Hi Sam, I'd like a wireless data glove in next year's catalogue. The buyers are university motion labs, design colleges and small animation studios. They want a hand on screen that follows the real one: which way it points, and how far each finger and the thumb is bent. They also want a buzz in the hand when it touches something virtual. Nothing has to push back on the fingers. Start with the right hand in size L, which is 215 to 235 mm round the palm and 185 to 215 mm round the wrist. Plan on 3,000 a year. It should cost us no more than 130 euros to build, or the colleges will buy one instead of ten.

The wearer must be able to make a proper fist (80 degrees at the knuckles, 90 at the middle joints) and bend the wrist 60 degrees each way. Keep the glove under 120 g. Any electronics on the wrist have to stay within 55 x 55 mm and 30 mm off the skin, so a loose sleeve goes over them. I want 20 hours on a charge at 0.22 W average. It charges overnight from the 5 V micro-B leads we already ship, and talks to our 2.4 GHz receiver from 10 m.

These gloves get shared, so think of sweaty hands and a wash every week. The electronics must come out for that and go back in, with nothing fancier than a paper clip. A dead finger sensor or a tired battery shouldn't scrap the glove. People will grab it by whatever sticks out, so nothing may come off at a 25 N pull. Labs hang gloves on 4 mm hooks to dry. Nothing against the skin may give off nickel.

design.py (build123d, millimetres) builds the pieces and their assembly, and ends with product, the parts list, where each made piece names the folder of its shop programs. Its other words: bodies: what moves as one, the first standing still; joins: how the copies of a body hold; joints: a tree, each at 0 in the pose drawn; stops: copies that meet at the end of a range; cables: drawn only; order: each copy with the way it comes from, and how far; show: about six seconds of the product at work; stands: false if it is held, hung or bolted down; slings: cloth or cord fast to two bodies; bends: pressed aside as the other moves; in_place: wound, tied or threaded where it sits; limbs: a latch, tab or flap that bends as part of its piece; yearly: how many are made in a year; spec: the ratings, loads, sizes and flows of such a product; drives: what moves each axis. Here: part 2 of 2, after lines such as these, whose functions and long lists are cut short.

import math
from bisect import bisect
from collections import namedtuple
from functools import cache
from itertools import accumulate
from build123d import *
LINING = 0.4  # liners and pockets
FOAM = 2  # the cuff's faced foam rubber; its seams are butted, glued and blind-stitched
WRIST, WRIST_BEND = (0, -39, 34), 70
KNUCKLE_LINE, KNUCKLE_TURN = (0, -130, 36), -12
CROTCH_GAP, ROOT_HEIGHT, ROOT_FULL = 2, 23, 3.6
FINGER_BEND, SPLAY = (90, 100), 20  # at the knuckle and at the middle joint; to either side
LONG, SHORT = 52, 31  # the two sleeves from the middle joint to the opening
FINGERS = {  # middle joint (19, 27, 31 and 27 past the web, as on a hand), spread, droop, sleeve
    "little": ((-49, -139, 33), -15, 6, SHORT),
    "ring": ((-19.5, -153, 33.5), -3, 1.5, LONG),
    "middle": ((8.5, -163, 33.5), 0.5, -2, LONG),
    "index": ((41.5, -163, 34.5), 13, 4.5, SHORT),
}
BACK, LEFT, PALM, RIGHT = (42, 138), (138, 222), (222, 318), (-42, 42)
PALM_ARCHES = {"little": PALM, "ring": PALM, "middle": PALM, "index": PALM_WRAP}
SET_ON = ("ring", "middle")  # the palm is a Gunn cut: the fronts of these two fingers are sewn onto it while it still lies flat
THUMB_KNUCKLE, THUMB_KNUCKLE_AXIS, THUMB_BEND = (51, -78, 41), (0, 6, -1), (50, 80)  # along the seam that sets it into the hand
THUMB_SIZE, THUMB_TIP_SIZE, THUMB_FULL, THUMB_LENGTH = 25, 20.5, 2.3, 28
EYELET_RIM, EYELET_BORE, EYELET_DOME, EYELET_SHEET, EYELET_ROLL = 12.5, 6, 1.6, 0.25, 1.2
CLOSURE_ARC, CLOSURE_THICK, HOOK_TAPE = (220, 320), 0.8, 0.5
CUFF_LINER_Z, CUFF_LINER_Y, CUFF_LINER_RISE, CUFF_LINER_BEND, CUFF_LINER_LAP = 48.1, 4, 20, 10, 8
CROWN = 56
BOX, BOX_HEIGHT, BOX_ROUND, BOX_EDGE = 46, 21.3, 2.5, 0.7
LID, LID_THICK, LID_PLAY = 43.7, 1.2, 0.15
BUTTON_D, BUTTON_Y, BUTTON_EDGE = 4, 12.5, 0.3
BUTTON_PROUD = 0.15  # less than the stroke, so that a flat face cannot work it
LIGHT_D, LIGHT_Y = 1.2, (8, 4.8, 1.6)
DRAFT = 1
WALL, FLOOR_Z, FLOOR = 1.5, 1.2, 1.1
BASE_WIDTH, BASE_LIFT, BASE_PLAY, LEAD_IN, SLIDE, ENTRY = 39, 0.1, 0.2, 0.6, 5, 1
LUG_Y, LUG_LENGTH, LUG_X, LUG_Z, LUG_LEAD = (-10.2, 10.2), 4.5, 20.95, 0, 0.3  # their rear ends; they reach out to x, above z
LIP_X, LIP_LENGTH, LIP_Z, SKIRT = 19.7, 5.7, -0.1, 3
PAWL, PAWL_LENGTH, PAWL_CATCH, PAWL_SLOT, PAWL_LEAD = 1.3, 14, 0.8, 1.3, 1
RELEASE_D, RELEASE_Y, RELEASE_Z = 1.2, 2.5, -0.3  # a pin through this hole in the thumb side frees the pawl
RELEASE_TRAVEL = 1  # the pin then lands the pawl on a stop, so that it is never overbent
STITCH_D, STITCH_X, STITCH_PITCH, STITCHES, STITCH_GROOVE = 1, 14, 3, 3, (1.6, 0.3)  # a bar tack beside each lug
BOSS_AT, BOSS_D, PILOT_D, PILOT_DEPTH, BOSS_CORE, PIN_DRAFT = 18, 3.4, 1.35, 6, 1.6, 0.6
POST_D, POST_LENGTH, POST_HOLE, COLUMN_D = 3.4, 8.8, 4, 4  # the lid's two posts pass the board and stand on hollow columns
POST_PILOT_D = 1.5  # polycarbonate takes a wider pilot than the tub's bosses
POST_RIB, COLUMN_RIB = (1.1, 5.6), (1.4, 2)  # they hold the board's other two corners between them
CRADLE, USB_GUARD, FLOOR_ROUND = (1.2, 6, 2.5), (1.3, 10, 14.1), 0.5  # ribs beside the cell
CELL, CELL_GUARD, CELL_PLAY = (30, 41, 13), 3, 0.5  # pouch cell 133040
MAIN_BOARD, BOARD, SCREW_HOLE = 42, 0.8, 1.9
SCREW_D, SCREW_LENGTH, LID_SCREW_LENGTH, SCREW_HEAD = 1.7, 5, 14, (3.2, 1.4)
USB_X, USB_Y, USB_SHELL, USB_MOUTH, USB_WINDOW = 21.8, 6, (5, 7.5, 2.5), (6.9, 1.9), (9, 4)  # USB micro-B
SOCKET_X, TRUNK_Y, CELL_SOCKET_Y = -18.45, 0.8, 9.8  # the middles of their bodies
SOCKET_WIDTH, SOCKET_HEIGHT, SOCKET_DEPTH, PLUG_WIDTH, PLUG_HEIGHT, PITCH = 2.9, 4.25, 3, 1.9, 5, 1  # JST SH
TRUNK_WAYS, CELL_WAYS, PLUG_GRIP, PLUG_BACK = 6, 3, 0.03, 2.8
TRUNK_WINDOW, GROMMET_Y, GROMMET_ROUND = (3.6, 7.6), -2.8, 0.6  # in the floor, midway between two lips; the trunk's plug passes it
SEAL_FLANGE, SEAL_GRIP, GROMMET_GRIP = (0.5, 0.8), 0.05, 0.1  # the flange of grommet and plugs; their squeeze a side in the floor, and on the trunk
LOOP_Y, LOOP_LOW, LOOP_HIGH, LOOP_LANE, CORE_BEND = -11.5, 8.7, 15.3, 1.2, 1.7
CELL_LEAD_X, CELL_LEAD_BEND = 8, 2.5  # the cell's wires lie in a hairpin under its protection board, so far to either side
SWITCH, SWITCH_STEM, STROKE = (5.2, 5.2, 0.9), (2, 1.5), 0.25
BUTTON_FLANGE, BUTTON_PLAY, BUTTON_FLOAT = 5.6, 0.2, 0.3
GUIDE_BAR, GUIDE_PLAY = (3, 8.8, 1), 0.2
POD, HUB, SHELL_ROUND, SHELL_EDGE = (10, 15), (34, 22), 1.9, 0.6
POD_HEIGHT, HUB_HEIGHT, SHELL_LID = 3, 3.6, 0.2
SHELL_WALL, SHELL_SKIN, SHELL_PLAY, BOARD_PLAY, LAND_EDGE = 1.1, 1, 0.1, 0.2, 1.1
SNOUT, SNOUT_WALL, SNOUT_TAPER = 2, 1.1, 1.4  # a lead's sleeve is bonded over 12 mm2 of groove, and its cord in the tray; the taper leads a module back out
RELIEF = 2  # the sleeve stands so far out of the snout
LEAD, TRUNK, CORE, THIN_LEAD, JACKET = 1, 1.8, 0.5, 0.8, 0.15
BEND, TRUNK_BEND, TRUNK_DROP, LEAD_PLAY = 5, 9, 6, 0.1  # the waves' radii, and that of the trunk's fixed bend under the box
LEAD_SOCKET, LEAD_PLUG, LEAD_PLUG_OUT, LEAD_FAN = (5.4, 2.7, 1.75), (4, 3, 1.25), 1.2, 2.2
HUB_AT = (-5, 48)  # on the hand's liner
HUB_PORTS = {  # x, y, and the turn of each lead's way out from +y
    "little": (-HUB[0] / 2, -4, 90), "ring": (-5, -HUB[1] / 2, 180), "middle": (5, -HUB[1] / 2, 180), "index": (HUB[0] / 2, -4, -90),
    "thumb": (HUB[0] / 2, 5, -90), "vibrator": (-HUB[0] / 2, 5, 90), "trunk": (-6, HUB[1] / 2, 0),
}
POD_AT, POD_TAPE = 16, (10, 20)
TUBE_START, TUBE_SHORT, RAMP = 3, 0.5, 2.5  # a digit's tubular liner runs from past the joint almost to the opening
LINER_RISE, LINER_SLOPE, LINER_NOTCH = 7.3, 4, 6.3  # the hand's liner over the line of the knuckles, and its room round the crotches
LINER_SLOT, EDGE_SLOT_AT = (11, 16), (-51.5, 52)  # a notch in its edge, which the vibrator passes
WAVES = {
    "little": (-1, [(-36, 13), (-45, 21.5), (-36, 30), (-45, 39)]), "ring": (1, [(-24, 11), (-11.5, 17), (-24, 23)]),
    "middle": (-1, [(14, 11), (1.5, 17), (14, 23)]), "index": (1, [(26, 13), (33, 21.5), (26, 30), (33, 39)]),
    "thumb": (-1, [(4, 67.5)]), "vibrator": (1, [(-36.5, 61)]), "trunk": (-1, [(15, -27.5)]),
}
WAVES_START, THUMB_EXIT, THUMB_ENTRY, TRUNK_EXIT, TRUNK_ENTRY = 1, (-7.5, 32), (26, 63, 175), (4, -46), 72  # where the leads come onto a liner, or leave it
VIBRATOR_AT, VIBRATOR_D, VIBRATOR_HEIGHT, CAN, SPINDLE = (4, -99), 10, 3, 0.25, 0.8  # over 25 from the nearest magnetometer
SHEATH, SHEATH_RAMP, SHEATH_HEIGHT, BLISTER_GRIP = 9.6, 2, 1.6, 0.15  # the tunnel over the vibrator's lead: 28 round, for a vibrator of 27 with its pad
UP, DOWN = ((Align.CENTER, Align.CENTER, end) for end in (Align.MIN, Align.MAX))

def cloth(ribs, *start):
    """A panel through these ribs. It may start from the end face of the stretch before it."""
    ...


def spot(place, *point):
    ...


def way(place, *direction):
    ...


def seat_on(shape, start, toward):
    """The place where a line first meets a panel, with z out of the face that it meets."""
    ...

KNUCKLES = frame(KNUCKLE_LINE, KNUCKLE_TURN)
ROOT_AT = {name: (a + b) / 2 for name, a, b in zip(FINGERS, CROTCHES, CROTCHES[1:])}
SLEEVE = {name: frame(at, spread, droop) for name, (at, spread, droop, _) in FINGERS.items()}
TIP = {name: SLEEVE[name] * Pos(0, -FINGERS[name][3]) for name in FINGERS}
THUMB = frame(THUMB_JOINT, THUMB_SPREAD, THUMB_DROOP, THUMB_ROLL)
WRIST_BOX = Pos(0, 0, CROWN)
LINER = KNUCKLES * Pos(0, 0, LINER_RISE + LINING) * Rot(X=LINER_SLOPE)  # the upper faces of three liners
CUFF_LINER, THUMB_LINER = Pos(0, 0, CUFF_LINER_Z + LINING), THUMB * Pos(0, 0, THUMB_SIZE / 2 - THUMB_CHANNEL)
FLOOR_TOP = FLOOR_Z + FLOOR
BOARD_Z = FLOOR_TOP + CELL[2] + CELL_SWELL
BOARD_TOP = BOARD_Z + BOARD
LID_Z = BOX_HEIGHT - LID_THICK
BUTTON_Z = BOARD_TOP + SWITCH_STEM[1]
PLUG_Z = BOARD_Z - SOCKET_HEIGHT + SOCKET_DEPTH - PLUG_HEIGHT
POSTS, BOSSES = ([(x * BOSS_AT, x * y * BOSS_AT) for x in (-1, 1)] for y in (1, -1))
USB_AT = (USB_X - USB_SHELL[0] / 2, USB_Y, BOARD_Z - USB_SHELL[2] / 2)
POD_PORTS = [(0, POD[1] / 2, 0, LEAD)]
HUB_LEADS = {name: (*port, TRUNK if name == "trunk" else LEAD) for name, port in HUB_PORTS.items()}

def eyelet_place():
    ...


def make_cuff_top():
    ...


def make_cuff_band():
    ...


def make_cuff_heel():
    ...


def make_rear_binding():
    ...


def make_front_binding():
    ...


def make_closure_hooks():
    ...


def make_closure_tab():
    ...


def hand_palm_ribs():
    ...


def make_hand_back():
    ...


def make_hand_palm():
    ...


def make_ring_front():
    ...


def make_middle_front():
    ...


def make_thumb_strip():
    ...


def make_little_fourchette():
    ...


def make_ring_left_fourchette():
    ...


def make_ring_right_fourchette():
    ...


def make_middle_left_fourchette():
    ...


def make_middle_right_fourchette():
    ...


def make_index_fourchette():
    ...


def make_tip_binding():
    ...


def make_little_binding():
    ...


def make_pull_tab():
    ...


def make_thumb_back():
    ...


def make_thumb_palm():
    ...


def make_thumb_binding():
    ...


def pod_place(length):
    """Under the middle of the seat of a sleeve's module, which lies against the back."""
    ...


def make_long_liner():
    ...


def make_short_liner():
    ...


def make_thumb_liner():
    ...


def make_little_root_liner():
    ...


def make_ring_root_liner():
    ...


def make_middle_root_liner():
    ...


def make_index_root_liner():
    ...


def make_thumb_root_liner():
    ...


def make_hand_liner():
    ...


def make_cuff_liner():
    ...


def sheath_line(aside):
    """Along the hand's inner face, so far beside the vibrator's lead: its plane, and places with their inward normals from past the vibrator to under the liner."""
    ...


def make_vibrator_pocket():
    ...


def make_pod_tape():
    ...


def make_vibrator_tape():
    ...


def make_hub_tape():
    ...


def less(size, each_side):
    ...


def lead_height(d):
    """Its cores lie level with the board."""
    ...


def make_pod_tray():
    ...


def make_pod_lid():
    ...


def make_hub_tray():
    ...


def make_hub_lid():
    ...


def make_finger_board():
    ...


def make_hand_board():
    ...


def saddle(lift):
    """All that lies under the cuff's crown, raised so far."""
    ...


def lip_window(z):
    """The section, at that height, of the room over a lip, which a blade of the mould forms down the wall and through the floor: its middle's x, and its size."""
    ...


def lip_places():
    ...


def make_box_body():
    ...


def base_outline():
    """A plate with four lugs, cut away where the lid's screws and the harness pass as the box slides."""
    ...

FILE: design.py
def make_box_base():
    top, side, outline = FLOOR_Z - BASE_LIFT, BASE_WIDTH / 2, base_outline()
    tip = LUG_Y[1] - LIP_LENGTH - BASE_LIFT
    lean = (LIP_X + PAWL_CATCH - side) * (1 - (tip - RELEASE_Y) / PAWL_LENGTH)  # of the pawl, where the pin meets it
    with BuildPart() as base:
        extrude(Pos(0, 0, top) * outline, amount=SKIRT, dir=(0, 0, -1))
        with BuildSketch(Plane.XY.offset(top)):  # the pawl's room
            with Locations((side - PAWL - PAWL_SLOT, tip - PAWL_LENGTH)):
                Rectangle(2 * (PAWL + PAWL_SLOT), PAWL_LENGTH + PAWL_SLOT, align=Align.MIN)
                with Locations((PAWL_SLOT / 2, 0)):
                    Circle(PAWL_SLOT / 2)
            with Locations((side - PAWL - PAWL_SLOT, RELEASE_Y)):  # its stop, in line with the pin
                Circle(PAWL_SLOT + lean - RELEASE_TRAVEL, mode=Mode.SUBTRACT)
        extrude(amount=-SKIRT, mode=Mode.SUBTRACT)
        rim_edges = base.edges().group_by(Axis.Z)[-1]
        chamfer([e for e in rim_edges.filter_by(Axis.Y) if abs(e.center().X) > side - BASE_PLAY] + [*rim_edges.filter_by(Axis.X).sort_by(Axis.Y)[::len(rim_edges.filter_by(Axis.X)) - 1]], LEAD_IN)
        for y, out in ((tip - PAWL_LENGTH, side), (tip, LIP_X + PAWL_CATCH)):  # the pawl leans outward; a lip that comes down on it presses it in
            with BuildSketch(Plane.XZ.offset(-y)):
                Polygon((out, top - SKIRT), (out, top - PAWL_LEAD), (out - PAWL_LEAD, top), (out - PAWL, top), (out - PAWL, top - SKIRT), align=None)
        loft()
        add(under_lugs(), mode=Mode.SUBTRACT)
        add(saddle(BASE_LIFT), mode=Mode.SUBTRACT)
        with Locations(*[(x, y - LUG_LENGTH / 2, top) for x in (-STITCH_X, STITCH_X) for y in LUG_Y]):  # stitch holes, in grooves that sink the thread
            Box((STITCHES - 1) * STITCH_PITCH + STITCH_GROOVE[0], *STITCH_GROOVE, align=DOWN, mode=Mode.SUBTRACT)
            with GridLocations(STITCH_PITCH, 0, STITCHES, 1):
                Cylinder(STITCH_D / 2, SKIRT, align=DOWN, mode=Mode.SUBTRACT)
    return base.part


def under_lugs():
    """The lips' way under the lugs, with a lead-in at its front."""
    with BuildPart() as ways:
        for side in (-1, 1):
            with BuildSketch(Plane.YZ.offset(side * BASE_WIDTH / 2)):
                with Locations(*[(y - LUG_LENGTH, LUG_Z) for y in LUG_Y]):
                    Polygon((0, LUG_LEAD), (0, -SKIRT), (LUG_LENGTH, -SKIRT), (LUG_LENGTH, 0), (2 * LUG_LEAD, 0), align=None)
            extrude(amount=side * SKIRT)
    return ways.part


def make_box_lid():
    with BuildPart() as lid:
        with BuildSketch():
            RectangleRounded(LID, LID, BOX_ROUND - (BOX - LID) / 2)
            with Locations((0, BUTTON_Y)):
                Circle(BUTTON_D / 2 + BUTTON_PLAY, mode=Mode.SUBTRACT)
            with Locations(*[(0, y) for y in LIGHT_Y]):
                Circle(LIGHT_D / 2, mode=Mode.SUBTRACT)
        extrude(amount=LID_THICK)
        with BuildSketch():  # ribs that bear on the board
            with Locations(*POSTS):
                Rectangle(*POST_RIB)
        extrude(amount=BOARD_TOP - LID_Z)
        lean = POST_LENGTH * math.tan(math.radians(PIN_DRAFT))
        with Locations(*[(x, y, -POST_LENGTH) for x, y in POSTS]):  # screwed through the floor, so that the cell can be changed
            Cone(POST_D / 2, POST_D / 2 + lean, POST_LENGTH, align=UP)
            Cone(POST_PILOT_D / 2, POST_PILOT_D / 2 - lean, POST_LENGTH, align=UP, mode=Mode.SUBTRACT)
    return lid.part


def make_button():
    with BuildPart() as button:
        with BuildSketch():
            Circle(BUTTON_D / 2)
        extrude(amount=BOX_HEIGHT + BUTTON_PROUD - BUTTON_Z)
        fillet(button.edges().group_by(Axis.Z)[-1], BUTTON_EDGE)
        with BuildSketch():  # the flange stays clear of the lid, so that no tolerance holds the switch down
            Circle(BUTTON_FLANGE / 2)
        extrude(amount=LID_Z - BUTTON_FLOAT - BUTTON_Z)
    return button.part


def make_light_guide():
    with BuildPart() as guide:
        with BuildSketch():
            with Locations((0, LIGHT_Y[1])):
                RectangleRounded(*GUIDE_BAR[:2], 1)
        extrude(amount=-GUIDE_BAR[2])
        with BuildSketch():
            with Locations(*[(0, y) for y in LIGHT_Y]):
                Circle((LIGHT_D - GUIDE_PLAY) / 2)
        extrude(amount=LID_THICK)
    return guide.part


def make_trunk_grommet():
    with BuildPart() as grommet:  # bonded on the trunk, passed up edgewise behind the plug, and bonded into its seat; its flange takes every pull
        with BuildSketch(Plane.XY.offset(FLOOR_TOP)):
            RectangleRounded(*less(TRUNK_WINDOW, -SEAL_FLANGE[0]), GROMMET_ROUND + SEAL_FLANGE[0])
        extrude(amount=SEAL_FLANGE[1])
        with BuildSketch(Plane.XY.offset(FLOOR_TOP)):
            RectangleRounded(*less(TRUNK_WINDOW, -SEAL_GRIP), GROMMET_ROUND + SEAL_GRIP)
        extrude(amount=-FLOOR)
        chamfer(grommet.edges().group_by(Axis.Z)[0], LUG_LEAD)
        Cylinder((TRUNK - GROMMET_GRIP) / 2, 4 * FLOOR_TOP, mode=Mode.SUBTRACT)
    return grommet.part


def make_window_plug():
    width, length, corner = lip_window(FLOOR_TOP)[1]
    with BuildPart() as plug:  # bonded into the window over a lip, it shuts the floor against sweat; its head keeps clear of the wall
        with BuildSketch(Plane.XY.offset(FLOOR_TOP)):
            RectangleRounded(width + 2 * SEAL_GRIP, length + 2 * SEAL_GRIP, corner + SEAL_GRIP)
        extrude(amount=-FLOOR, taper=DRAFT)
        chamfer(plug.edges().group_by(Axis.Z)[0], LUG_LEAD)
        with BuildSketch(Plane.XY.offset(FLOOR_TOP)):
            with Locations((-FLOOR_ROUND, 0)):
                RectangleRounded(width, length + 2 * SEAL_FLANGE[0], corner)
        extrude(amount=SEAL_FLANGE[1])
    return plug.part


def make_main_board():
    with BuildPart() as board:
        with BuildSketch():
            RectangleRounded(MAIN_BOARD, MAIN_BOARD, BOX_ROUND - WALL)
            with Locations(*BOSSES):
                Circle(SCREW_HOLE / 2, mode=Mode.SUBTRACT)
            with Locations(*POSTS):
                Circle(POST_HOLE / 2, mode=Mode.SUBTRACT)
        extrude(amount=BOARD)
    return board.part


# Bought parts.
def relief_sleeve(d):
    with BuildPart() as sleeve:  # slid onto its lead and bonded; tube, jacket and potting are all polyurethane
        with BuildSketch(Plane.XZ.offset(SHELL_WALL)):
            Circle(d / 2 + JACKET)
            Circle(d / 2, mode=Mode.SUBTRACT)
        extrude(amount=-SHELL_WALL - SNOUT - RELIEF)
    return sleeve.part


def make_strain_relief_sleeve():
    return relief_sleeve(LEAD)


def make_trunk_relief_sleeve():
    return relief_sleeve(TRUNK)


def make_cell():
    with BuildPart() as cell:
        Box(*CELL, align=UP)
        fillet(cell.edges().filter_by(Axis.Y), 1.5)
        with Locations((0, CELL[1] / 2, 2 * (CELL_LEAD_BEND + LEAD_PLAY) + THIN_LEAD)):  # the wires lie under the terrace that carries the protection board
            Box(CELL[0], CELL_GUARD, CELL[2], align=(Align.CENTER, Align.MAX, Align.MAX), mode=Mode.SUBTRACT)
    return cell.part


def screw_of(length):
    with BuildPart() as screw:
        Cylinder(SCREW_HEAD[0] / 2, SCREW_HEAD[1], align=UP)
        fillet(screw.edges().group_by(Axis.Z)[-1], 0.6)
        Cylinder(SCREW_D / 2, length, align=DOWN)
        with Locations((0, 0, SCREW_HEAD[1])):
            for turn in (0, 90):
                Box(1.7, 0.4, 1.6, rotation=(0, 0, turn), mode=Mode.SUBTRACT)
    return screw.part


def make_board_screw():
    return screw_of(SCREW_LENGTH)


def make_lid_screw():
    return screw_of(LID_SCREW_LENGTH)


def make_usb_socket():
    with BuildPart() as socket:  # USB micro-B receptacle
        Box(*USB_SHELL)
        with BuildSketch(Plane.YZ.offset(USB_SHELL[0] / 2)):
            RectangleRounded(*USB_MOUTH, 0.4)
            with Locations((0, 0.3)):
                Rectangle(5, 0.6, mode=Mode.SUBTRACT)
        extrude(amount=-3.5, mode=Mode.SUBTRACT)
    return socket.part


def plug_body(ways, grip=0):
    with BuildPart() as plug:  # JST SH, keyed by a rib
        Box(PLUG_WIDTH, (ways + 1) * PITCH + grip, PLUG_HEIGHT, align=UP)
        with Locations((PLUG_WIDTH / 2, PITCH)):
            Box(0.5, PITCH, PLUG_HEIGHT, align=UP)
        with Locations((0, 0, SOCKET_DEPTH)):
            Box(PLUG_BACK, (ways + 1) * PITCH + grip, PLUG_HEIGHT - SOCKET_DEPTH, align=UP)
    return plug.part


def socket_body(ways):
    plug = Pos(0, 0, SOCKET_HEIGHT - SOCKET_DEPTH) * plug_body(ways)
    with BuildPart() as socket:  # JST SH, top entry
        Box(SOCKET_WIDTH, (ways + 2) * PITCH, SOCKET_HEIGHT, align=UP)
        add(plug, mode=Mode.SUBTRACT)
    return socket.part


def make_trunk_socket():
    return socket_body(TRUNK_WAYS)


def make_trunk_plug():
    return plug_body(TRUNK_WAYS, PLUG_GRIP)


def make_cell_socket():
    return socket_body(CELL_WAYS)


def make_cell_plug():
    return plug_body(CELL_WAYS, PLUG_GRIP)


def lead_plug(grip):
    with BuildPart() as plug:  # JST SUR, keyed by a rib; its wires leave toward +y
        with Locations((0, LEAD_PLUG_OUT - LEAD_PLUG[1] / 2, LEAD_SOCKET[2] / 2)):
            Box(LEAD_PLUG[0] + grip, *LEAD_PLUG[1:])
            with Locations((0, 0, -LEAD_PLUG[2] / 4)):
                Box(LEAD_PLUG[0] + LEAD_PLUG[2] / 2, LEAD_PLUG[1], LEAD_PLUG[2] / 2)
    return plug.part


def make_lead_plug():
    return lead_plug(PLUG_GRIP)


def make_lead_socket():
    plug = lead_plug(0)
    with BuildPart() as socket:  # JST SUR, side entry; its mouth lies at y = 0
        Box(*LEAD_SOCKET, align=(Align.CENTER, Align.MAX, Align.MIN))
        add(plug, mode=Mode.SUBTRACT)
    return socket.part


def make_switch_body():
    with BuildPart() as body:
        Box(*SWITCH, align=UP)
        with Locations((0, 0, SWITCH[2] / 3)):
            Cylinder(SWITCH_STEM[0] / 2 + 0.03, SWITCH[2], align=UP, mode=Mode.SUBTRACT)
    return body.part


def make_switch_stem():
    with BuildPart() as stem:
        with Locations((0, 0, SWITCH[2] / 3 + STROKE)):
            Cylinder(SWITCH_STEM[0] / 2, SWITCH_STEM[1] - SWITCH[2] / 3 - STROKE, align=UP)
    return stem.part


def make_vibrator_can():
    with BuildPart() as can:
        Cylinder(VIBRATOR_D / 2, VIBRATOR_HEIGHT, align=UP)
        with Locations((0, 0, 4 * CAN)):  # the ring magnet lies in the thick bottom
            Cylinder(VIBRATOR_D / 2 - CAN, VIBRATOR_HEIGHT - 5 * CAN, align=UP, mode=Mode.SUBTRACT)
        Cylinder(SPINDLE / 2, VIBRATOR_HEIGHT, align=UP)
    return can.part


def make_vibrator_rotor():
    with BuildPart() as rotor:  # coils and weight on one side of a plain bearing
        with BuildSketch(Plane.XY.offset(4 * CAN + 0.05)):
            Circle(VIBRATOR_D / 2 - 2 * CAN)
            Rectangle(VIBRATOR_D, VIBRATOR_D, align=(Align.MIN, Align.CENTER), mode=Mode.SUBTRACT)
            Circle(1.5 * SPINDLE)
            Circle(SPINDLE / 2 + 0.02, mode=Mode.SUBTRACT)
        extrude(amount=VIBRATOR_HEIGHT - 5 * CAN - 0.1)
    return rotor.part


def make_eyelet():
    wide, back = (EYELET_RIM - EYELET_BORE) / 4, -FOAM - EYELET_SHEET
    with BuildPart() as eyelet:
        with BuildSketch(Plane.XZ):
            with Locations((EYELET_BORE / 2 + wide, 0)):  # the domed flange
                Ellipse(wide, EYELET_DOME)
                Ellipse(wide - EYELET_SHEET, EYELET_DOME - EYELET_SHEET, mode=Mode.SUBTRACT)
                Rectangle(EYELET_RIM, EYELET_RIM, align=(Align.CENTER, Align.MAX), mode=Mode.SUBTRACT)
        revolve(axis=Axis.Z)
        with BuildSketch(Plane.XZ):
            with Locations((EYELET_BORE / 2, back)):  # the barrel, and its end as rolled over the washer
                Rectangle(EYELET_SHEET, -back, align=(Align.MIN, Align.MIN))
                Rectangle(EYELET_ROLL, EYELET_SHEET, align=(Align.MIN, Align.MAX))
        revolve(axis=Axis.Z)
    return eyelet.part


def make_eyelet_washer():
    with BuildPart() as washer:
        with BuildSketch(Plane.XY.offset(-FOAM)):
            Circle(EYELET_RIM / 2 - EYELET_ROLL / 2)
            Circle(EYELET_BORE / 2 + EYELET_SHEET + 0.05, mode=Mode.SUBTRACT)
        extrude(amount=-EYELET_SHEET)
    return washer.part


# Where the small parts sit.
def at_port(x, y, turn, d):
    return Pos(x, y, lead_height(d)) * Rot(Z=turn)


OVER = Rot(Y=180)
DIGIT = {**SLEEVE, "thumb": THUMB}
ON_SEAT, ON_TAPES = Pos(0, 0, HOOK_TAPE), Pos(0, 0, 2 * HOOK_TAPE)
POD_TRAY = {name: place * pod_place(FINGERS[name][3] if name in FINGERS else THUMB_LENGTH) * ON_TAPES for name, place in DIGIT.items()}
POD_SEAT = {name: place * Pos(0, (POD_TAPE[1] - POD[1]) / 2, -2 * HOOK_TAPE) for name, place in POD_TRAY.items()}
HUB_SEAT = LINER * Pos(*HUB_AT)
HUB_TRAY = HUB_SEAT * ON_TAPES
POD_PORT = {name: seat * at_port(*POD_PORTS[0]) for name, seat in POD_TRAY.items()}
HUB_PORT = {name: HUB_TRAY * at_port(*port) for name, port in HUB_LEADS.items()}
RELIEFS = [*POD_PORT.values(), *(place for name, place in HUB_PORT.items() if name != "trunk")]
IN_TRAY, HUB_RISE = Pos(0, 0, SHELL_SKIN), 2 * HOOK_TAPE + lead_height(0) - LEAD_PLAY
MOUTH = {name: Pos(*HUB_PORTS[name][:2], BOARD) * Rot(Z=HUB_PORTS[name][2]) * Pos(0, -SHELL_WALL - LEAD_FAN - LEAD_PLUG_OUT) for name in DIGIT}  # of its socket on the hand's board
TRUNK_SOCKET, CELL_SOCKET = (WRIST_BOX * Pos(SOCKET_X, y, BOARD_Z) * OVER for y in (TRUNK_Y, CELL_SOCKET_Y))
PLUGGED = Pos(0, 0, SOCKET_HEIGHT - SOCKET_DEPTH)
SWITCH_AT = WRIST_BOX * Pos(0, BUTTON_Y, BOARD_TOP)
VIBRATOR_SEAT = seat_on(cloth(hand_palm_ribs()), (*VIBRATOR_AT, KNUCKLE_LINE[2]), (0, 0, -1))
VIBRATOR = VIBRATOR_SEAT * ON_TAPES

if __name__ == "__main__":
    assembly = Compound(children=[
        make_cuff_top(),  # Cuff top-1
        make_cuff_band(),  # Cuff band-1
        make_cuff_heel(),  # Cuff heel-1
        make_rear_binding(),  # Rear binding-1
        make_front_binding(),  # Front binding-1
        CUFF_LINER * make_cuff_liner(),  # Cuff liner-1
        make_closure_hooks(),  # Closure hooks-1
        make_closure_tab(),  # Closure tab-1
        eyelet_place() * make_eyelet(),  # Eyelet-1
        eyelet_place() * make_eyelet_washer(),  # Eyelet washer-1
        make_hand_back(),  # Hand back-1
        make_hand_palm(),  # Hand palm-1
        make_ring_front(),  # Ring front-1
        make_middle_front(),  # Middle front-1
        make_thumb_strip(),  # Thumb strip-1
        make_hand_liner(),  # Hand liner-1
        make_little_fourchette(),  # Little fourchette-1
        make_ring_left_fourchette(),  # Ring left fourchette-1
        make_ring_right_fourchette(),  # Ring right fourchette-1
        make_middle_left_fourchette(),  # Middle left fourchette-1
        make_middle_right_fourchette(),  # Middle right fourchette-1
        make_index_fourchette(),  # Index fourchette-1
        make_little_root_liner(),  # Little root liner-1
        make_ring_root_liner(),  # Ring root liner-1
        make_middle_root_liner(),  # Middle root liner-1
        make_index_root_liner(),  # Index root liner-1
        *[SLEEVE[name] * make_long_liner() for name in ("ring", "middle")],  # Long liner
        *[SLEEVE[name] * make_short_liner() for name in ("little", "index")],  # Short liner
        TIP["little"] * make_little_binding(),  # Little binding-1
        *[TIP[name] * make_tip_binding() for name in ("ring", "middle", "index")],  # Tip binding
        *[place * make_pull_tab() for place in TIP.values()],  # Pull tab
        make_thumb_back(),  # Thumb back-1
        make_thumb_palm(),  # Thumb palm-1
        make_thumb_root_liner(),  # Thumb root liner-1
        THUMB * make_thumb_liner(),  # Thumb liner-1
        THUMB * make_thumb_binding(),  # Thumb binding-1
        *[seat * make_pod_tape() for seat in POD_SEAT.values()],  # Pod seat
        *[seat * ON_SEAT * make_pod_tape() for seat in POD_SEAT.values()],  # Pod pad
        *[place * make_pod_tray() for place in POD_TRAY.values()],  # Pod tray
        *[place * IN_TRAY * make_finger_board() for place in POD_TRAY.values()],  # Finger board
        *[place * Pos(0, 0, POD_HEIGHT) * make_pod_lid() for place in POD_TRAY.values()],  # Pod lid
        HUB_SEAT * make_hub_tape(),  # Hub seat-1
        HUB_SEAT * ON_SEAT * make_hub_tape(),  # Hub pad-1
        HUB_TRAY * make_hub_tray(),  # Hub tray-1
        HUB_TRAY * IN_TRAY * make_hand_board(),  # Hand board-1
        *[HUB_TRAY * IN_TRAY * place * make_lead_socket() for place in MOUTH.values()],  # Lead socket
        *[HUB_TRAY * IN_TRAY * place * make_lead_plug() for place in MOUTH.values()],  # Lead plug
        HUB_TRAY * Pos(0, 0, HUB_HEIGHT) * make_hub_lid(),  # Hub lid-1
        *[place * make_strain_relief_sleeve() for place in RELIEFS],  # Strain relief sleeve
        HUB_PORT["trunk"] * make_trunk_relief_sleeve(),  # Trunk relief sleeve-1
        VIBRATOR_SEAT * make_vibrator_tape(),  # Vibrator seat-1
        VIBRATOR_SEAT * ON_SEAT * make_vibrator_tape(),  # Vibrator pad-1
        VIBRATOR * make_vibrator_can(),  # Vibrator can-1
        VIBRATOR * make_vibrator_rotor(),  # Vibrator rotor-1
        make_vibrator_pocket(),  # Vibrator pocket-1
        WRIST_BOX * make_box_base(),  # Box base-1
        WRIST_BOX * make_box_body(),  # Box body-1
        WRIST_BOX * Pos(0, 0, LID_Z) * make_box_lid(),  # Box lid-1
        WRIST_BOX * Pos(0, BUTTON_Y, BUTTON_Z) * make_button(),  # Button-1
        WRIST_BOX * Pos(0, 0, LID_Z) * make_light_guide(),  # Light guide-1
        WRIST_BOX * Pos(0, 0, FLOOR_TOP) * make_cell(),  # Cell-1
        WRIST_BOX * Pos(0, 0, BOARD_Z) * make_main_board(),  # Main board-1
        *[WRIST_BOX * Pos(x, y, BOARD_TOP) * make_board_screw() for x, y in BOSSES],  # Board screw
        *[WRIST_BOX * Pos(x, y, FLOOR_Z) * OVER * make_lid_screw() for x, y in POSTS],  # Lid screw
        WRIST_BOX * Pos(*USB_AT) * make_usb_socket(),  # USB socket-1
        TRUNK_SOCKET * make_trunk_socket(),  # Trunk socket-1
        TRUNK_SOCKET * PLUGGED * make_trunk_plug(),  # Trunk plug-1
        CELL_SOCKET * make_cell_socket(),  # Cell socket-1
        CELL_SOCKET * PLUGGED * make_cell_plug(),  # Cell plug-1
        SWITCH_AT * make_switch_body(),  # Switch body-1
        SWITCH_AT * make_switch_stem(),  # Switch stem-1
        WRIST_BOX * Pos(SOCKET_X, GROMMET_Y) * make_trunk_grommet(),  # Trunk grommet-1
        *[WRIST_BOX * place * make_window_plug() for place in lip_places()],  # Window plug
    ])


def made(names, material, finish, folder=None):
    return {name: {"folder": folder or name.lower().replace(" ", "_"), "material": material, "finish": finish} for name in names}


def bought(name, material, finish, grams, **more):
    return {"bought": name, "material": material, "finish": finish, "grams": grams, **more}


def put(copies, place=Pos(), toward=(0, 0, 1), travel=30):
    return {"put": copies.split(", ") if isinstance(copies, str) else copies, "from": way(place, *toward), "travel": travel}


def sewn(copies, others):
    return [[a, b, "sew"] for a in copies for b in others]


FOURCHETTES = {  # the white strips of each finger, by the side that they lie on
    "little": {1: "Little fourchette-1"}, "ring": {-1: "Ring left fourchette-1", 1: "Ring right fourchette-1"},
    "middle": {-1: "Middle left fourchette-1", 1: "Middle right fourchette-1"}, "index": {-1: "Index fourchette-1"},
}
STRIPS = [strip for strips in FOURCHETTES.values() for strip in strips.values()]
TUBE = dict(zip(DIGIT, ("Short liner-1", "Long liner-1", "Long liner-2", "Short liner-2", "Thumb liner-1")))
BINDING = dict(zip(DIGIT, ("Little binding-1", "Tip binding-1", "Tip binding-2", "Tip binding-3", "Thumb binding-1")))
FINGER_BOX = {"little": (-80, -30.7, -125), "ring": (-32.5, -5, -130), "middle": (-5, 20, -135), "index": (20, 60, -141)}  # a finger lies between these x, before that y
THUMB_BOX = [(THUMB_KNUCKLE[0], -120, 0), (90, -60, CROWN)]  # its root's liner bends at the knuckle
HUB_SLEEVES = [*(f"Strain relief sleeve-{k}" for k in range(len(DIGIT) + 1, len(RELIEFS) + 1)), "Trunk relief sleeve-1"]
LEAD_SOCKETS, LEAD_PLUGS = ([f"Lead {part}-{k + 1}" for k in range(len(DIGIT))] for part in ("socket", "plug"))
SEALS = ["Trunk grommet-1", *(f"Window plug-{k + 1}" for k in range(2 * len(LUG_Y)))]

bodies = {"wrist": [], "button": ["Button-1", "Switch stem-1"], "rotor": ["Vibrator rotor-1"], "hand": [
    "Cuff heel-1", "Front binding-1", "Hand back-1", "Hand palm-1", "Thumb strip-1", "Hand liner-1", "Hub seat-1", "Hub pad-1", "Hub tray-1", "Hand board-1", "Hub lid-1",
    *LEAD_SOCKETS, *LEAD_PLUGS, *HUB_SLEEVES, "Vibrator seat-1", "Vibrator pad-1", "Vibrator can-1", "Vibrator pocket-1", "Thumb root liner-1"]}
joints = [
    {"name": "wrist", "type": "hinge", "on": "wrist", "moves": "hand", "at": WRIST, "axis": (1, 0, 0), "range": [-WRIST_BEND, WRIST_BEND], "flexes": "Cuff heel-1"},
    {"name": "button", "type": "slide", "on": "wrist", "moves": "button", "at": spot(SWITCH_AT, 0, 0, SWITCH_STEM[1]), "axis": (0, 0, -1), "range": [0, STROKE], "holds_by": "hand"},
    {"name": "vibrator", "type": "hinge", "on": "hand", "moves": "rotor", "at": spot(VIBRATOR, 0, 0, VIBRATOR_HEIGHT / 2), "axis": way(VIBRATOR, 0, 0, 1)},
]
limbs, bends, slings = [], [], [["Cuff top-1", "wrist", "hand"], ["Cuff liner-1", "wrist", "hand"]]
joins = [
    *sewn(["Cuff top-1"], ["Cuff band-1", "Cuff heel-1", "Rear binding-1", "Front binding-1", "Cuff liner-1", "Box base-1", "Hand back-1"]),
    *sewn(["Cuff band-1"], ["Cuff heel-1", "Rear binding-1", "Closure tab-1"]),
    *sewn(["Cuff heel-1"], ["Front binding-1", "Hand palm-1"]),
    ["Closure tab-1", "Closure hooks-1", "sew"],
    *sewn(["Hand back-1", "Hand palm-1"], ["Thumb strip-1", *STRIPS, "Vibrator pocket-1"]), *sewn(["Hand palm-1"], ["Hand back-1", "Vibrator seat-1"]),
    *sewn(["Thumb back-1", "Thumb palm-1"], ["Front binding-1", "Hand palm-1"]), *sewn(["Thumb back-1"], ["Thumb palm-1", "Thumb strip-1"]),
    *sewn(["Hand liner-1"], ["Hand back-1", "Thumb strip-1", "Hub seat-1"]), ["Hand liner-1", "Cuff liner-1", "sew"],  # these two are tacked at the ends of their lap
    *[[part, "Hub tray-1", "glue"] for part in ("Hub pad-1", "Hand board-1", "Hub lid-1", *HUB_SLEEVES)], ["Vibrator pad-1", "Vibrator can-1", "glue"],
    *[[socket, "Hand board-1", "solder"] for socket in LEAD_SOCKETS], *[[plug, socket, "press"] for plug, socket in zip(LEAD_PLUGS, LEAD_SOCKETS)],
    ["Box body-1", "Box base-1", "snap"], *[[seal, "Box body-1", "glue"] for seal in SEALS], ["Light guide-1", "Box lid-1", "glue"],
    ["Cell-1", "Box body-1", "glue"],  # with stretch-release tape, so that it can be changed
    *[[part, "Main board-1", "solder"] for part in ("USB socket-1", "Trunk socket-1", "Cell socket-1", "Switch body-1")],
    ["Trunk plug-1", "Trunk socket-1", "press"], ["Cell plug-1", "Cell socket-1", "press"],  # all plugs hold by their friction lock, and are parted only for repair
]
MAKE_WAY = {"ring": {"after": {"middle spread": SPLAY / 2}}, "middle": {"after": {"ring spread": -SPLAY / 2}}}  # these two lie side by side
digit_steps = []
for k, (name, place) in enumerate(DIGIT.items(), 1):
    knuckle, root, end = (f"{name} {link}" for link in ("knuckle", "root", "end"))
    seat, pad, shell, *potted = (f"{piece}-{k}" for piece in ("Pod seat", "Pod pad", "Pod tray", "Finger board", "Strain relief sleeve", "Pod lid"))
    liner, tube, tab = f"{name.title()} root liner-1", TUBE[name], f"Pull tab-{k}"
    bodies[end] = [tube, seat, pad, shell, *potted, BINDING[name]]
    joins += [*sewn([tube], [seat, BINDING[name]]), *([part, shell, "glue"] for part in (pad, *potted))]
    if name in FINGERS:
        web, (left, right, rear), front = KNUCKLES * Pos(ROOT_AT[name]), FINGER_BOX[name], [f"{name.title()} front-1"] * (name in SET_ON)
        panels = {strip: (side, 0, 0) for side, strip in FOURCHETTES[name].items()} | dict.fromkeys(front, (0, 0, -1))
        # A finger of the back or the palm bends as part of its panel. It is fast to the hand and to the finger's end, and the module presses it along.
        fingers = [(knuckle, "Hand back-1", BINDING[name], 0), (f"{name} palm", "Hand palm-1", tab, -ROOT_HEIGHT / 2 * (PALM_ARCHES[name] == PALM))]
        for limb, panel, trim, z in fingers[:1] if front else fingers:
            limbs.append({"name": limb, "of": panel, "box": [(left, rear - 2 * LONG, 0), (right, rear, CROWN)], "at": spot(web, 0, 0, z), "axis": way(web, 1, 0, 0),
                          "range": [0, FINGER_BEND[0]], "with": list(panels) if limb == knuckle else []})
            slings.append([limb, "hand", end])
            joins += sewn([limb], [panel, trim])
            bends += [[limb, f"{piece}-{k}"] for piece in ("Pod tray", "Finger board", "Pod lid")]
        joints.append({"name": f"{name} spread", "type": "hinge", "on": knuckle, "moves": root, "at": spot(web), "axis": way(web, 0, 0, 1), "range": [-SPLAY, SPLAY], "flexes": liner, **MAKE_WAY.get(name, {})})
        bodies[root] = [liner]
        bodies[end].append(tab)
        joins += [*sewn([liner], [tube, *FOURCHETTES[name].values()]), *sewn([tab], [tube, *front]), *sewn(front, ["Hand palm-1"])]
    else:
        panels, root = {"Thumb back-1": (0, 0, 1), "Thumb palm-1": (0, 0, -1)}, knuckle
        limbs.append({"name": knuckle, "of": liner, "box": THUMB_BOX, "at": THUMB_KNUCKLE, "axis": tuple(Vector(THUMB_KNUCKLE_AXIS).normalized()), "range": [0, THUMB_BEND[0]], "with": list(panels)})
        joins += [[liner, "Hand liner-1", "sew"], *sewn([knuckle], [tube, "Thumb back-1"])]
    joints.append({"name": f"{name} joint", "type": "hinge", "on": root, "moves": end, "at": spot(place), "axis": way(place, 1, 0, 0), "range": [0, (FINGER_BEND if name in FINGERS else THUMB_BEND)[1]], "flexes": tube})
    slings += [[panel, "hand", end] for panel in panels]
    joins += sewn([tube], panels)
    closing = [put([panel], place, toward) for panel, toward in panels.items()]
    digit_steps += [
        {"group": f"{name} module", "steps": [{"put": [shell]}, *(put([part], POD_TRAY[name]) for part in potted)]},
        {"group": name, "steps": [{"put": [tube]}, put([liner], place, (0, 1, 0)), put([seat, pad], POD_TRAY[name]), put([f"@{name} module"], POD_TRAY[name]), *closing]},
    ]


def point(body, place, at, toward):
    return [body, spot(place, *at), way(place, *Vector(toward).normalized())]


def port(body, place):
    """A lead from its board's lands out through its sleeve."""
    return [point(body, place, (0, far, 0), (0, 1, 0)) for far in (-SHELL_WALL - BOARD_PLAY - LAND_EDGE, SNOUT + RELIEF)]


def backward(points):
    return [[body, at, tuple(-v for v in toward)] for body, at, toward in points[::-1]]

def waves(body, liner, name, start, end, aside=0, rise=0, d=LEAD, bend=BEND):
    """A lead that lies on a liner in waves, from start to end, each (x, y, heading); an end that is a heading alone leaves the last loop. It rises so far on its way."""
    hand, loops = WAVES[name]
    unit = lambda heading: Vector(1, 0).rotate(Axis.Z, heading)
    centres = [Vector(*start[:2]) + unit(start[2] + 90 * hand) * bend, *(Vector(*loop) for loop in loops)]
    if len(end) > 1:
        centres.append(Vector(*end[:2]) + unit(end[2] + 90 * hand * (-1) ** len(centres)) * bend)
    heading, places = start[2], []
    for centre, after in zip(centres, [*centres[1:], None]):
        onward = end[-1] if after is None else math.degrees(math.atan2((after - centre).Y, (after - centre).X) + hand * math.asin(2 * bend / (after - centre).length))
        sweep = (onward - heading) * hand % 360
        steps = math.ceil(sweep / 75)
        places += [(centre - unit(h + 90 * hand) * (bend - hand * aside), unit(h)) for h in (heading + hand * sweep * k / steps for k in range(steps + 1))]
        heading, hand = onward, -hand
    runs = [0, *accumulate((b[0] - a[0]).length for a, b in zip(places, places[1:]))]
    return [point(body, liner, (at.X, at.Y, d / 2 + LEAD_PLAY + rise * run / runs[-1]), toward) for run, (at, toward) in zip(runs, places)]


def from_pod(name):
    return port(f"{name} end", POD_PORT[name])


def to_hub(name, aside=0):
    """In through its sleeve, to its plug or its lands."""
    outside, lands = backward(port("hand", HUB_PORT[name] * Pos(aside)))
    if name in DIGIT:
        return [outside, point("hand", HUB_PORT[name], (0, -SHELL_WALL, 0), (0, -1, 0)), point("hand", HUB_TRAY * IN_TRAY * MOUTH[name], (0, LEAD_PLUG_OUT, LEAD_SOCKET[2] / 3), (0, -1, 0))]
    return [outside, lands]


def sleeve_tip(name):
    """Where a lead enters its sleeve at the hub, on the liner, and its heading there."""
    x, y, turn = HUB_PORTS[name]
    tip = (Pos(*HUB_AT) * Pos(x, y) * Rot(Z=turn) * Pos(0, SNOUT + RELIEF)).position
    return tip.X, tip.Y, turn - 90


def finger_lead(name):
    start, front = (ROOT_AT[name], WAVES_START, 90), HUB_PORTS[name][2] == 180
    slack = waves("hand", LINER, name, start, sleeve_tip(name) if front else sleeve_tip(name)[2:], rise=front * HUB_RISE)
    web = point("hand", KNUCKLES, (ROOT_AT[name], WAVES_START, LINER_RISE + 2 * LINING + LEAD / 2 + LEAD_PLAY), (0, 1, 0))
    return [*from_pod(name), web, *slack[1:len(slack) - front], *to_hub(name)]


def thumb_lead():
    slack = waves("hand", LINER, "thumb", THUMB_ENTRY, sleeve_tip("thumb"), rise=HUB_RISE)
    return [*from_pod("thumb"), point("hand", THUMB_LINER, (*THUMB_EXIT, LEAD / 2 + LEAD_PLAY), (-1, 2, -0.3)), *slack[1:-1], *to_hub("thumb")]


def vibrator_core(aside):
    """One side of the vibrator's flat twin lead."""
    plane, places = sheath_line(0)
    run = [point("hand", plane.offset(-aside).location, p + normal * (SHEATH_HEIGHT / 2 + 2 * HOOK_TAPE * (k == 0)), normal.rotate(Axis.Z, 90)) for k, (p, normal) in enumerate(places[4:])]
    start = (EDGE_SLOT_AT[0] + LINER_SLOT[0] / 2 - 1, EDGE_SLOT_AT[1], 0)
    slack = waves("hand", LINER, "vibrator", start, sleeve_tip("vibrator"), aside, HUB_RISE)
    return [*run, *slack[:-1], *to_hub("vibrator", aside)]


def trunk_lead():
    """From the grommet down through the cuff, and in one wave to the hub."""
    low = CUFF_LINER_Z + LINING + TRUNK / 2 + LEAD_PLAY - CROWN
    slack = waves("wrist", CUFF_LINER, "trunk", (*TRUNK_EXIT, 90), (SOCKET_X, GROMMET_Y - TRUNK_DROP, 90), d=TRUNK, bend=TRUNK_BEND)
    return [*(point("wrist", WRIST_BOX, (SOCKET_X, GROMMET_Y, z), (0, 0, -1)) for z in (FLOOR_TOP + SEAL_FLANGE[1], low + TRUNK_DROP)), *backward(slack[1:]),
            point("hand", LINER, (sleeve_tip("trunk")[0], TRUNK_ENTRY, TRUNK / 2 + LEAD_PLAY), (0, -1, 0)), *to_hub("trunk")]


def trunk_core(k):
    """The jacket ends in the grommet. Each core rises from there, loops forward, and comes back beside the others to the plug."""
    side, rank = (-1, 1)[k % 2], k // 2
    start, lane = (SOCKET_X + side * CORE / 2, GROMMET_Y + (rank - 1) * CORE), SOCKET_X + side * (LOOP_LANE + rank * CORE)
    way_in, bend, rising = TRUNK_Y + (k - (TRUNK_WAYS - 1) / 2) * PITCH, (LOOP_HIGH - LOOP_LOW) / 2, start[1] - CORE_BEND
    return [point("wrist", WRIST_BOX, at, toward) for at, toward in (
        ((*start, FLOOR_TOP + SEAL_FLANGE[1]), (0, 0, 1)), ((start[0], rising, PLUG_Z), (0, -1, 3)), (((start[0] + lane) / 2, rising - 2 * bend + CORE, LOOP_HIGH + (rank - 2) * CORE), (0, -1, 0)),
        ((lane, LOOP_Y - bend, LOOP_LOW + bend), (0, 0, -1)), ((lane, LOOP_Y, LOOP_LOW), (0, 1, 0)), ((lane, GROMMET_Y - CORE_BEND, LOOP_LOW), (0, 1, 0)),
        ((SOCKET_X, way_in, PLUG_Z), (0, 0, 1)))]


def cell_wire(k):
    """From the plug along the cell's side, round its corner, and out and back under its terrace."""
    y, z, beside = CELL_SOCKET_Y + k * PITCH, FLOOR_TOP + CELL_LEAD_BEND + (k - 1) * THIN_LEAD, -CELL[0] / 2 - THIN_LEAD / 2 - LEAD_PLAY
    corner, lane, low = CELL[1] / 2 - CELL_GUARD - THIN_LEAD / 2, (CELL[1] - CELL_GUARD) / 2 + k * THIN_LEAD, FLOOR_TOP + THIN_LEAD / 2 + LEAD_PLAY
    return [point("wrist", WRIST_BOX, at, toward) for at, toward in (
        ((SOCKET_X, y, PLUG_Z), (0, 0, -1)), ((SOCKET_X + 1, y + CELL_LEAD_BEND, z), (1, 1, 0)), ((beside, corner, z), (0, 1, 0)),
        ((beside + CELL_LEAD_BEND, corner + CELL_LEAD_BEND, z), (1, 0, 0)), ((CELL_LEAD_X, lane, low), (1, 0, 0)),
        ((CELL_LEAD_X + CELL_LEAD_BEND, lane, low + CELL_LEAD_BEND), (0, 0, 1)), *(((x, lane, low + 2 * CELL_LEAD_BEND), (-1, 0, 0)) for x in (CELL_LEAD_X, -CELL_LEAD_X)))]


# Supply. USB, 5 V 0.4 A: micro-B socket to the 0.21 A charger on the main board, which watches the cell's thermistor, and by a diode to the regulator.
# Cell, 3.7 V 1500 mAh, protected: three leads (plus, thermistor, minus) to the cell plug, then a 0.5 A resettable fuse; 60 mA mean, 0.2 A peak.
# 3.3 V, 0.6 A regulator on the main board: processor, radio, and by the six-core trunk (3.3 V, ground, SDA, SCL, two for the vibrator) the hand board.
# Hand board: its own sensor, and a bus switch with a socket and a four-core lead (3.3 V, ground, SDA, SCL) to each of five finger boards, 8 mA each.
# Vibrator, rated 3 V 80 mA and run at 3.2 V: transistor and flyback diode on the main board, trunk, hand board, then a flat twin lead under its sheath round the edge of the hand.
# A lead is drawn with its jacket up to its lands or its plug
# The button is on the main board; on a long press the processor stops the vibrator and puts all to sleep. The regulator stays on.
cables = [
    *[{"d": LEAD, "finish": "black rubber", "through": through} for through in (*map(finger_lead, FINGERS), thumb_lead())],
    *[{"d": LEAD / 2, "finish": "black rubber", "through": vibrator_core(side * LEAD / 4)} for side in (-1, 1)],
    {"d": TRUNK, "finish": "black rubber", "through": trunk_lead()},
    *[{"d": CORE, "finish": "grey plastic", "through": trunk_core(k)} for k in range(TRUNK_WAYS)],
    *[{"d": THIN_LEAD, "finish": colour, "through": cell_wire(k)} for k, colour in ((-1, "black plastic"), (0, "yellow plastic"), (1, "red plastic"))],
]

BLACK, GRIP, WHITE, GREY = "#1c1c1e fabric", "#141414 fabric", "#eeeeee fabric", "#3a3a3c fabric"
FIST = {f"{name} {joint}": angle for name in FINGERS for joint, angle in (("knuckle", 45), ("joint", 55))}
OPEN = dict.fromkeys([*FIST, "thumb knuckle", "thumb joint", "wrist"], 0)
FAN = {f"{name} spread": angle for name, angle in zip(FINGERS, (-12, -5, 3, 10))}
VIBRATOR_NAME = "coin vibration motor 10 x 3, 3 V 80 mA, 12000 rpm, with a potted twin lead"
SWITCH_NAME = "tactile switch 5.2 x 5.2 x 1.5, surface mount, 3.4 N"
EYELET_NAME = "eyelet with washer 6 mm, rim 12.5, brass plated with white bronze"  # washer and roll lie on the skin

product = {
    "name": "Wireless inertial with vibration feedback",
    "yearly": 3000,
    "pieces": {
        **made(["Cuff top", "Cuff band", "Cuff heel", "Closure tab", "Hand back", "Thumb back"], "fabric", BLACK),
        **made(["Hand palm", "Ring front", "Middle front", "Thumb palm"], "fabric", GRIP),
        **made(["Thumb strip", *(strip[:-2] for strip in STRIPS)], "fabric", WHITE),
        **made(["Pull tab"], "leather", "#18181a leather"),
        **made(["Cuff liner", "Hand liner", "Vibrator pocket", *(f"{name.title()} root liner" for name in DIGIT)], "fabric", GREY),
        **made(["Pod tray", "Hub tray"], "ABS", "dark grey plastic"),
        **made(["Pod lid", "Hub lid"], "PC", "black plastic"),
        **made(["Trunk grommet", "Window plug"], "TPU", "black rubber"),
        **made(["Finger board", "Hand board", "Main board"], "FR4", "green"),
        **made(["Box body"], "PC-ABS", "#161618 plastic"),
        **made(["Box base"], "PA6-GF30", "black plastic"),
        **made(["Box lid"], "PC", "#08080a gloss plastic"),
        **made(["Button", "Light guide"], "PC", "white plastic"),
        "Cell": bought("lithium pouch cell 133040, 3.7 V, 1.5 Ah, with protection board and thermistor", "cell in aluminium foil", "aluminium", 31),
        "Rear binding": bought("fold-over elastic binding from the roll, cut to length", "fabric", BLACK, 0.6),
        "Front binding": bought("wide fold-over elastic binding from the roll, cut to length", "fabric", BLACK, 0.7),
        **{name: bought(f"elastic binding tape 2 mm from the roll, {length} long", "fabric", BLACK, 0.02) for name, length in (("Tip binding", 17), ("Little binding", 32), ("Thumb binding", 35))},
        "Closure hooks": bought("nylon hook tape 20 mm from the roll, 16 long", "fabric", BLACK, 0.1),
        **{name: bought(f"seamless tubular elastic knit {width} from the roll, {length - TUBE_START - TUBE_SHORT} long", "fabric", GREY, grams)
           for name, width, length, grams in (("Long liner", 18, LONG, 0.4), ("Short liner", 18, SHORT, 0.2), ("Thumb liner", 20, THUMB_LENGTH, 0.2))},
        # The hooks are on the seats and the loops on the pads, which slide over the knit. Each pair counts as one bought unit, and peels apart
        **dict.fromkeys(["Hub seat", "Hub pad"], bought(f"hook-and-loop pad pair {HUB[0]} x {HUB[1]}, low profile", "fabric", BLACK, 0.22)),
        **dict.fromkeys(["Pod seat", "Pod pad"], bought(f"hook-and-loop pad pair {POD_TAPE[0]} x {POD_TAPE[1]}, low profile", "fabric", BLACK, 0.06)),
        **dict.fromkeys(["Vibrator seat", "Vibrator pad"], bought(f"hook-and-loop dot pair {VIBRATOR_D}, low profile", "fabric", BLACK, 0.02)),
        "Lead socket": bought("JST SUR socket, 4 ways, side entry, 0.5 A", "PA6", "beige plastic", 0.04),
        "Lead plug": bought("JST SUR plug, 4 ways, 0.5 A", "PA6", "white plastic", 0.02),
        "Strain relief sleeve": bought("thin-wall polyurethane tube 1 x 1.3, cut to length", "TPU", "black rubber", 0.004),
        "Trunk relief sleeve": bought("thin-wall polyurethane tube 1.8 x 2.1, cut to length", "TPU", "black rubber", 0.006),
        "Board screw": {"bought": f"TAPPING {SCREW_D}x{SCREW_LENGTH}", "finish": "stainless steel"},
        "Lid screw": {"bought": f"TAPPING {SCREW_D}x{LID_SCREW_LENGTH}", "finish": "stainless steel"},
        "USB socket": bought("USB micro-B socket, surface mount, 5 V 1.8 A", "stainless steel", "stainless steel", 0.3),
        "Trunk socket": bought("JST SH socket, 6 ways, top entry, 1 A", "PA6", "beige plastic", 0.15),
        "Trunk plug": bought("JST SH plug, 6 ways, 1 A", "PA6", "white plastic", 0.08),
        "Cell socket": bought("JST SH socket, 3 ways, top entry, 1 A", "PA6", "beige plastic", 0.1),
        "Cell plug": bought("JST SH plug, 3 ways, 1 A", "PA6", "white plastic", 0.05),
        "Switch body": bought(SWITCH_NAME, "PA6", "stainless steel", 0.08),
        "Switch stem": bought(SWITCH_NAME, "brass", "brass", 0.02),
        "Vibrator can": bought(VIBRATOR_NAME, "steel", "stainless steel", 0.7),
        "Vibrator rotor": bought(VIBRATOR_NAME, "copper and tungsten", "copper", 0.4),
        "Eyelet": bought(EYELET_NAME, "brass", "chrome", 0.45),
        "Eyelet washer": bought(EYELET_NAME, "brass", "chrome", 0.15),
    },
    "bodies": bodies,
    "joins": joins,
    "joints": joints,
    "limbs": limbs,
    "slings": slings,
    "bends": bends,
    "stops": [{"joint": "button", "at": STROKE, "between": ["Switch stem-1", "Switch body-1"]}],
    "drives": [{"joint": "vibrator", "by": ["Vibrator can-1", "Vibrator rotor-1"], "rated": 0.00005, "peak": 0.00015, "speed": 72000}],
    "cables": cables,
    "order": [
        {"group": "main board", "steps": [
            {"put": ["Main board-1"]}, put("USB socket-1, Trunk socket-1, Cell socket-1", toward=(0, 0, -1)), put("Switch body-1, Switch stem-1"),
            put("Cell plug-1, Trunk plug-1", toward=(0, 0, -1))]},
        {"group": "lid", "steps": [{"put": ["Box lid-1"]}, put("Light guide-1", toward=(0, 0, -1))]},
        {"group": "cuff", "steps": [
            {"put": ["Cuff top-1"]}, put("Eyelet-1, Eyelet washer-1", eyelet_place()), put("Box base-1"), put("Cuff liner-1", toward=(0, 0, -1), travel=60),
            *[put(piece, toward=(1, 0, -2), travel=60) for piece in ("Cuff band-1", "Cuff heel-1")], {"put": ["Rear binding-1", "Front binding-1"], "in_place": "wound"},
            put("Closure hooks-1", toward=(0, 0, -1)), put("Closure tab-1", toward=(0, 0, -1))]},
        *digit_steps,
        {"group": "hand board", "steps": [
            {"put": ["Hand board-1"]}, put(LEAD_SOCKETS, LINER), *(put([plug], HUB_PORT[name], (0, 1, 0), 5) for plug, name in zip(LEAD_PLUGS, DIGIT))]},
        {"group": "hub", "steps": [{"put": ["Hub tray-1"]}, put("@hand board", LINER), put(HUB_SLEEVES, LINER), put("Hub lid-1", LINER)]},
        {"group": "liner", "steps": [{"put": ["Hand liner-1"]}, put("Hub seat-1, Hub pad-1", LINER), put("@hub", LINER)]},
        {"group": "box", "steps": [
            {"put": ["Box body-1"]}, put(SEALS), put("Cell-1"), put("@main board"), put("Board screw-1, Board screw-2"), put("Button-1"), put("@lid"),
            put("Lid screw-1, Lid screw-2", toward=(0, 0, -1))]},
        {"put": ["Hand palm-1"]}, put("Vibrator seat-1, Vibrator pad-1", VIBRATOR), put("Vibrator can-1, Vibrator rotor-1", VIBRATOR), put("Vibrator pocket-1", toward=(1, 0, 1)),
        put("Thumb strip-1", toward=(1, 0, 1)), put("@liner"), put("@index", toward=(-1, 0, 2)), *(put(f"@{name}") for name in ("middle", "ring", "little")),
        put("Hand back-1", toward=(-1, 0, 2), travel=60), put("@thumb", THUMB, (0, -1, 0), 60),
        *(put([BINDING[name]], place, (-(name == "little"), 0, 1)) for name, place in DIGIT.items()), put([f"Pull tab-{k + 1}" for k in range(len(FINGERS))], toward=(0, 0, -1)),
        put("@cuff", toward=(0, 1, 0), travel=100), {"put": ["@box"], "path": [(0, -SLIDE, 0), (0, 0, 30)]},
    ],
    "show": [
        {"move": {"button": STROKE}, "seconds": 0.3}, {"light": True, "move": {"button": 0}, "seconds": 0.3},
        {"move": {"index knuckle": 45, "index joint": 55, "thumb knuckle": 35, "thumb joint": 40}, "seconds": 1},
        {"move": {**FIST, "wrist": -20}, "seconds": 1.2},
        {"move": {"vibrator": 3600}, "seconds": 0.8, "steady": True},
        {"move": {**OPEN, "wrist": 25}, "seconds": 1.2}, {"move": {**FAN, "wrist": 0}, "seconds": 0.8}, {"move": dict.fromkeys(FAN, 0), "seconds": 0.6},
    ],
    "stands": False,
    "spec": {"grams": 108, "volts": 3.7, "watts": 0.22, "run_hours": 20},
}
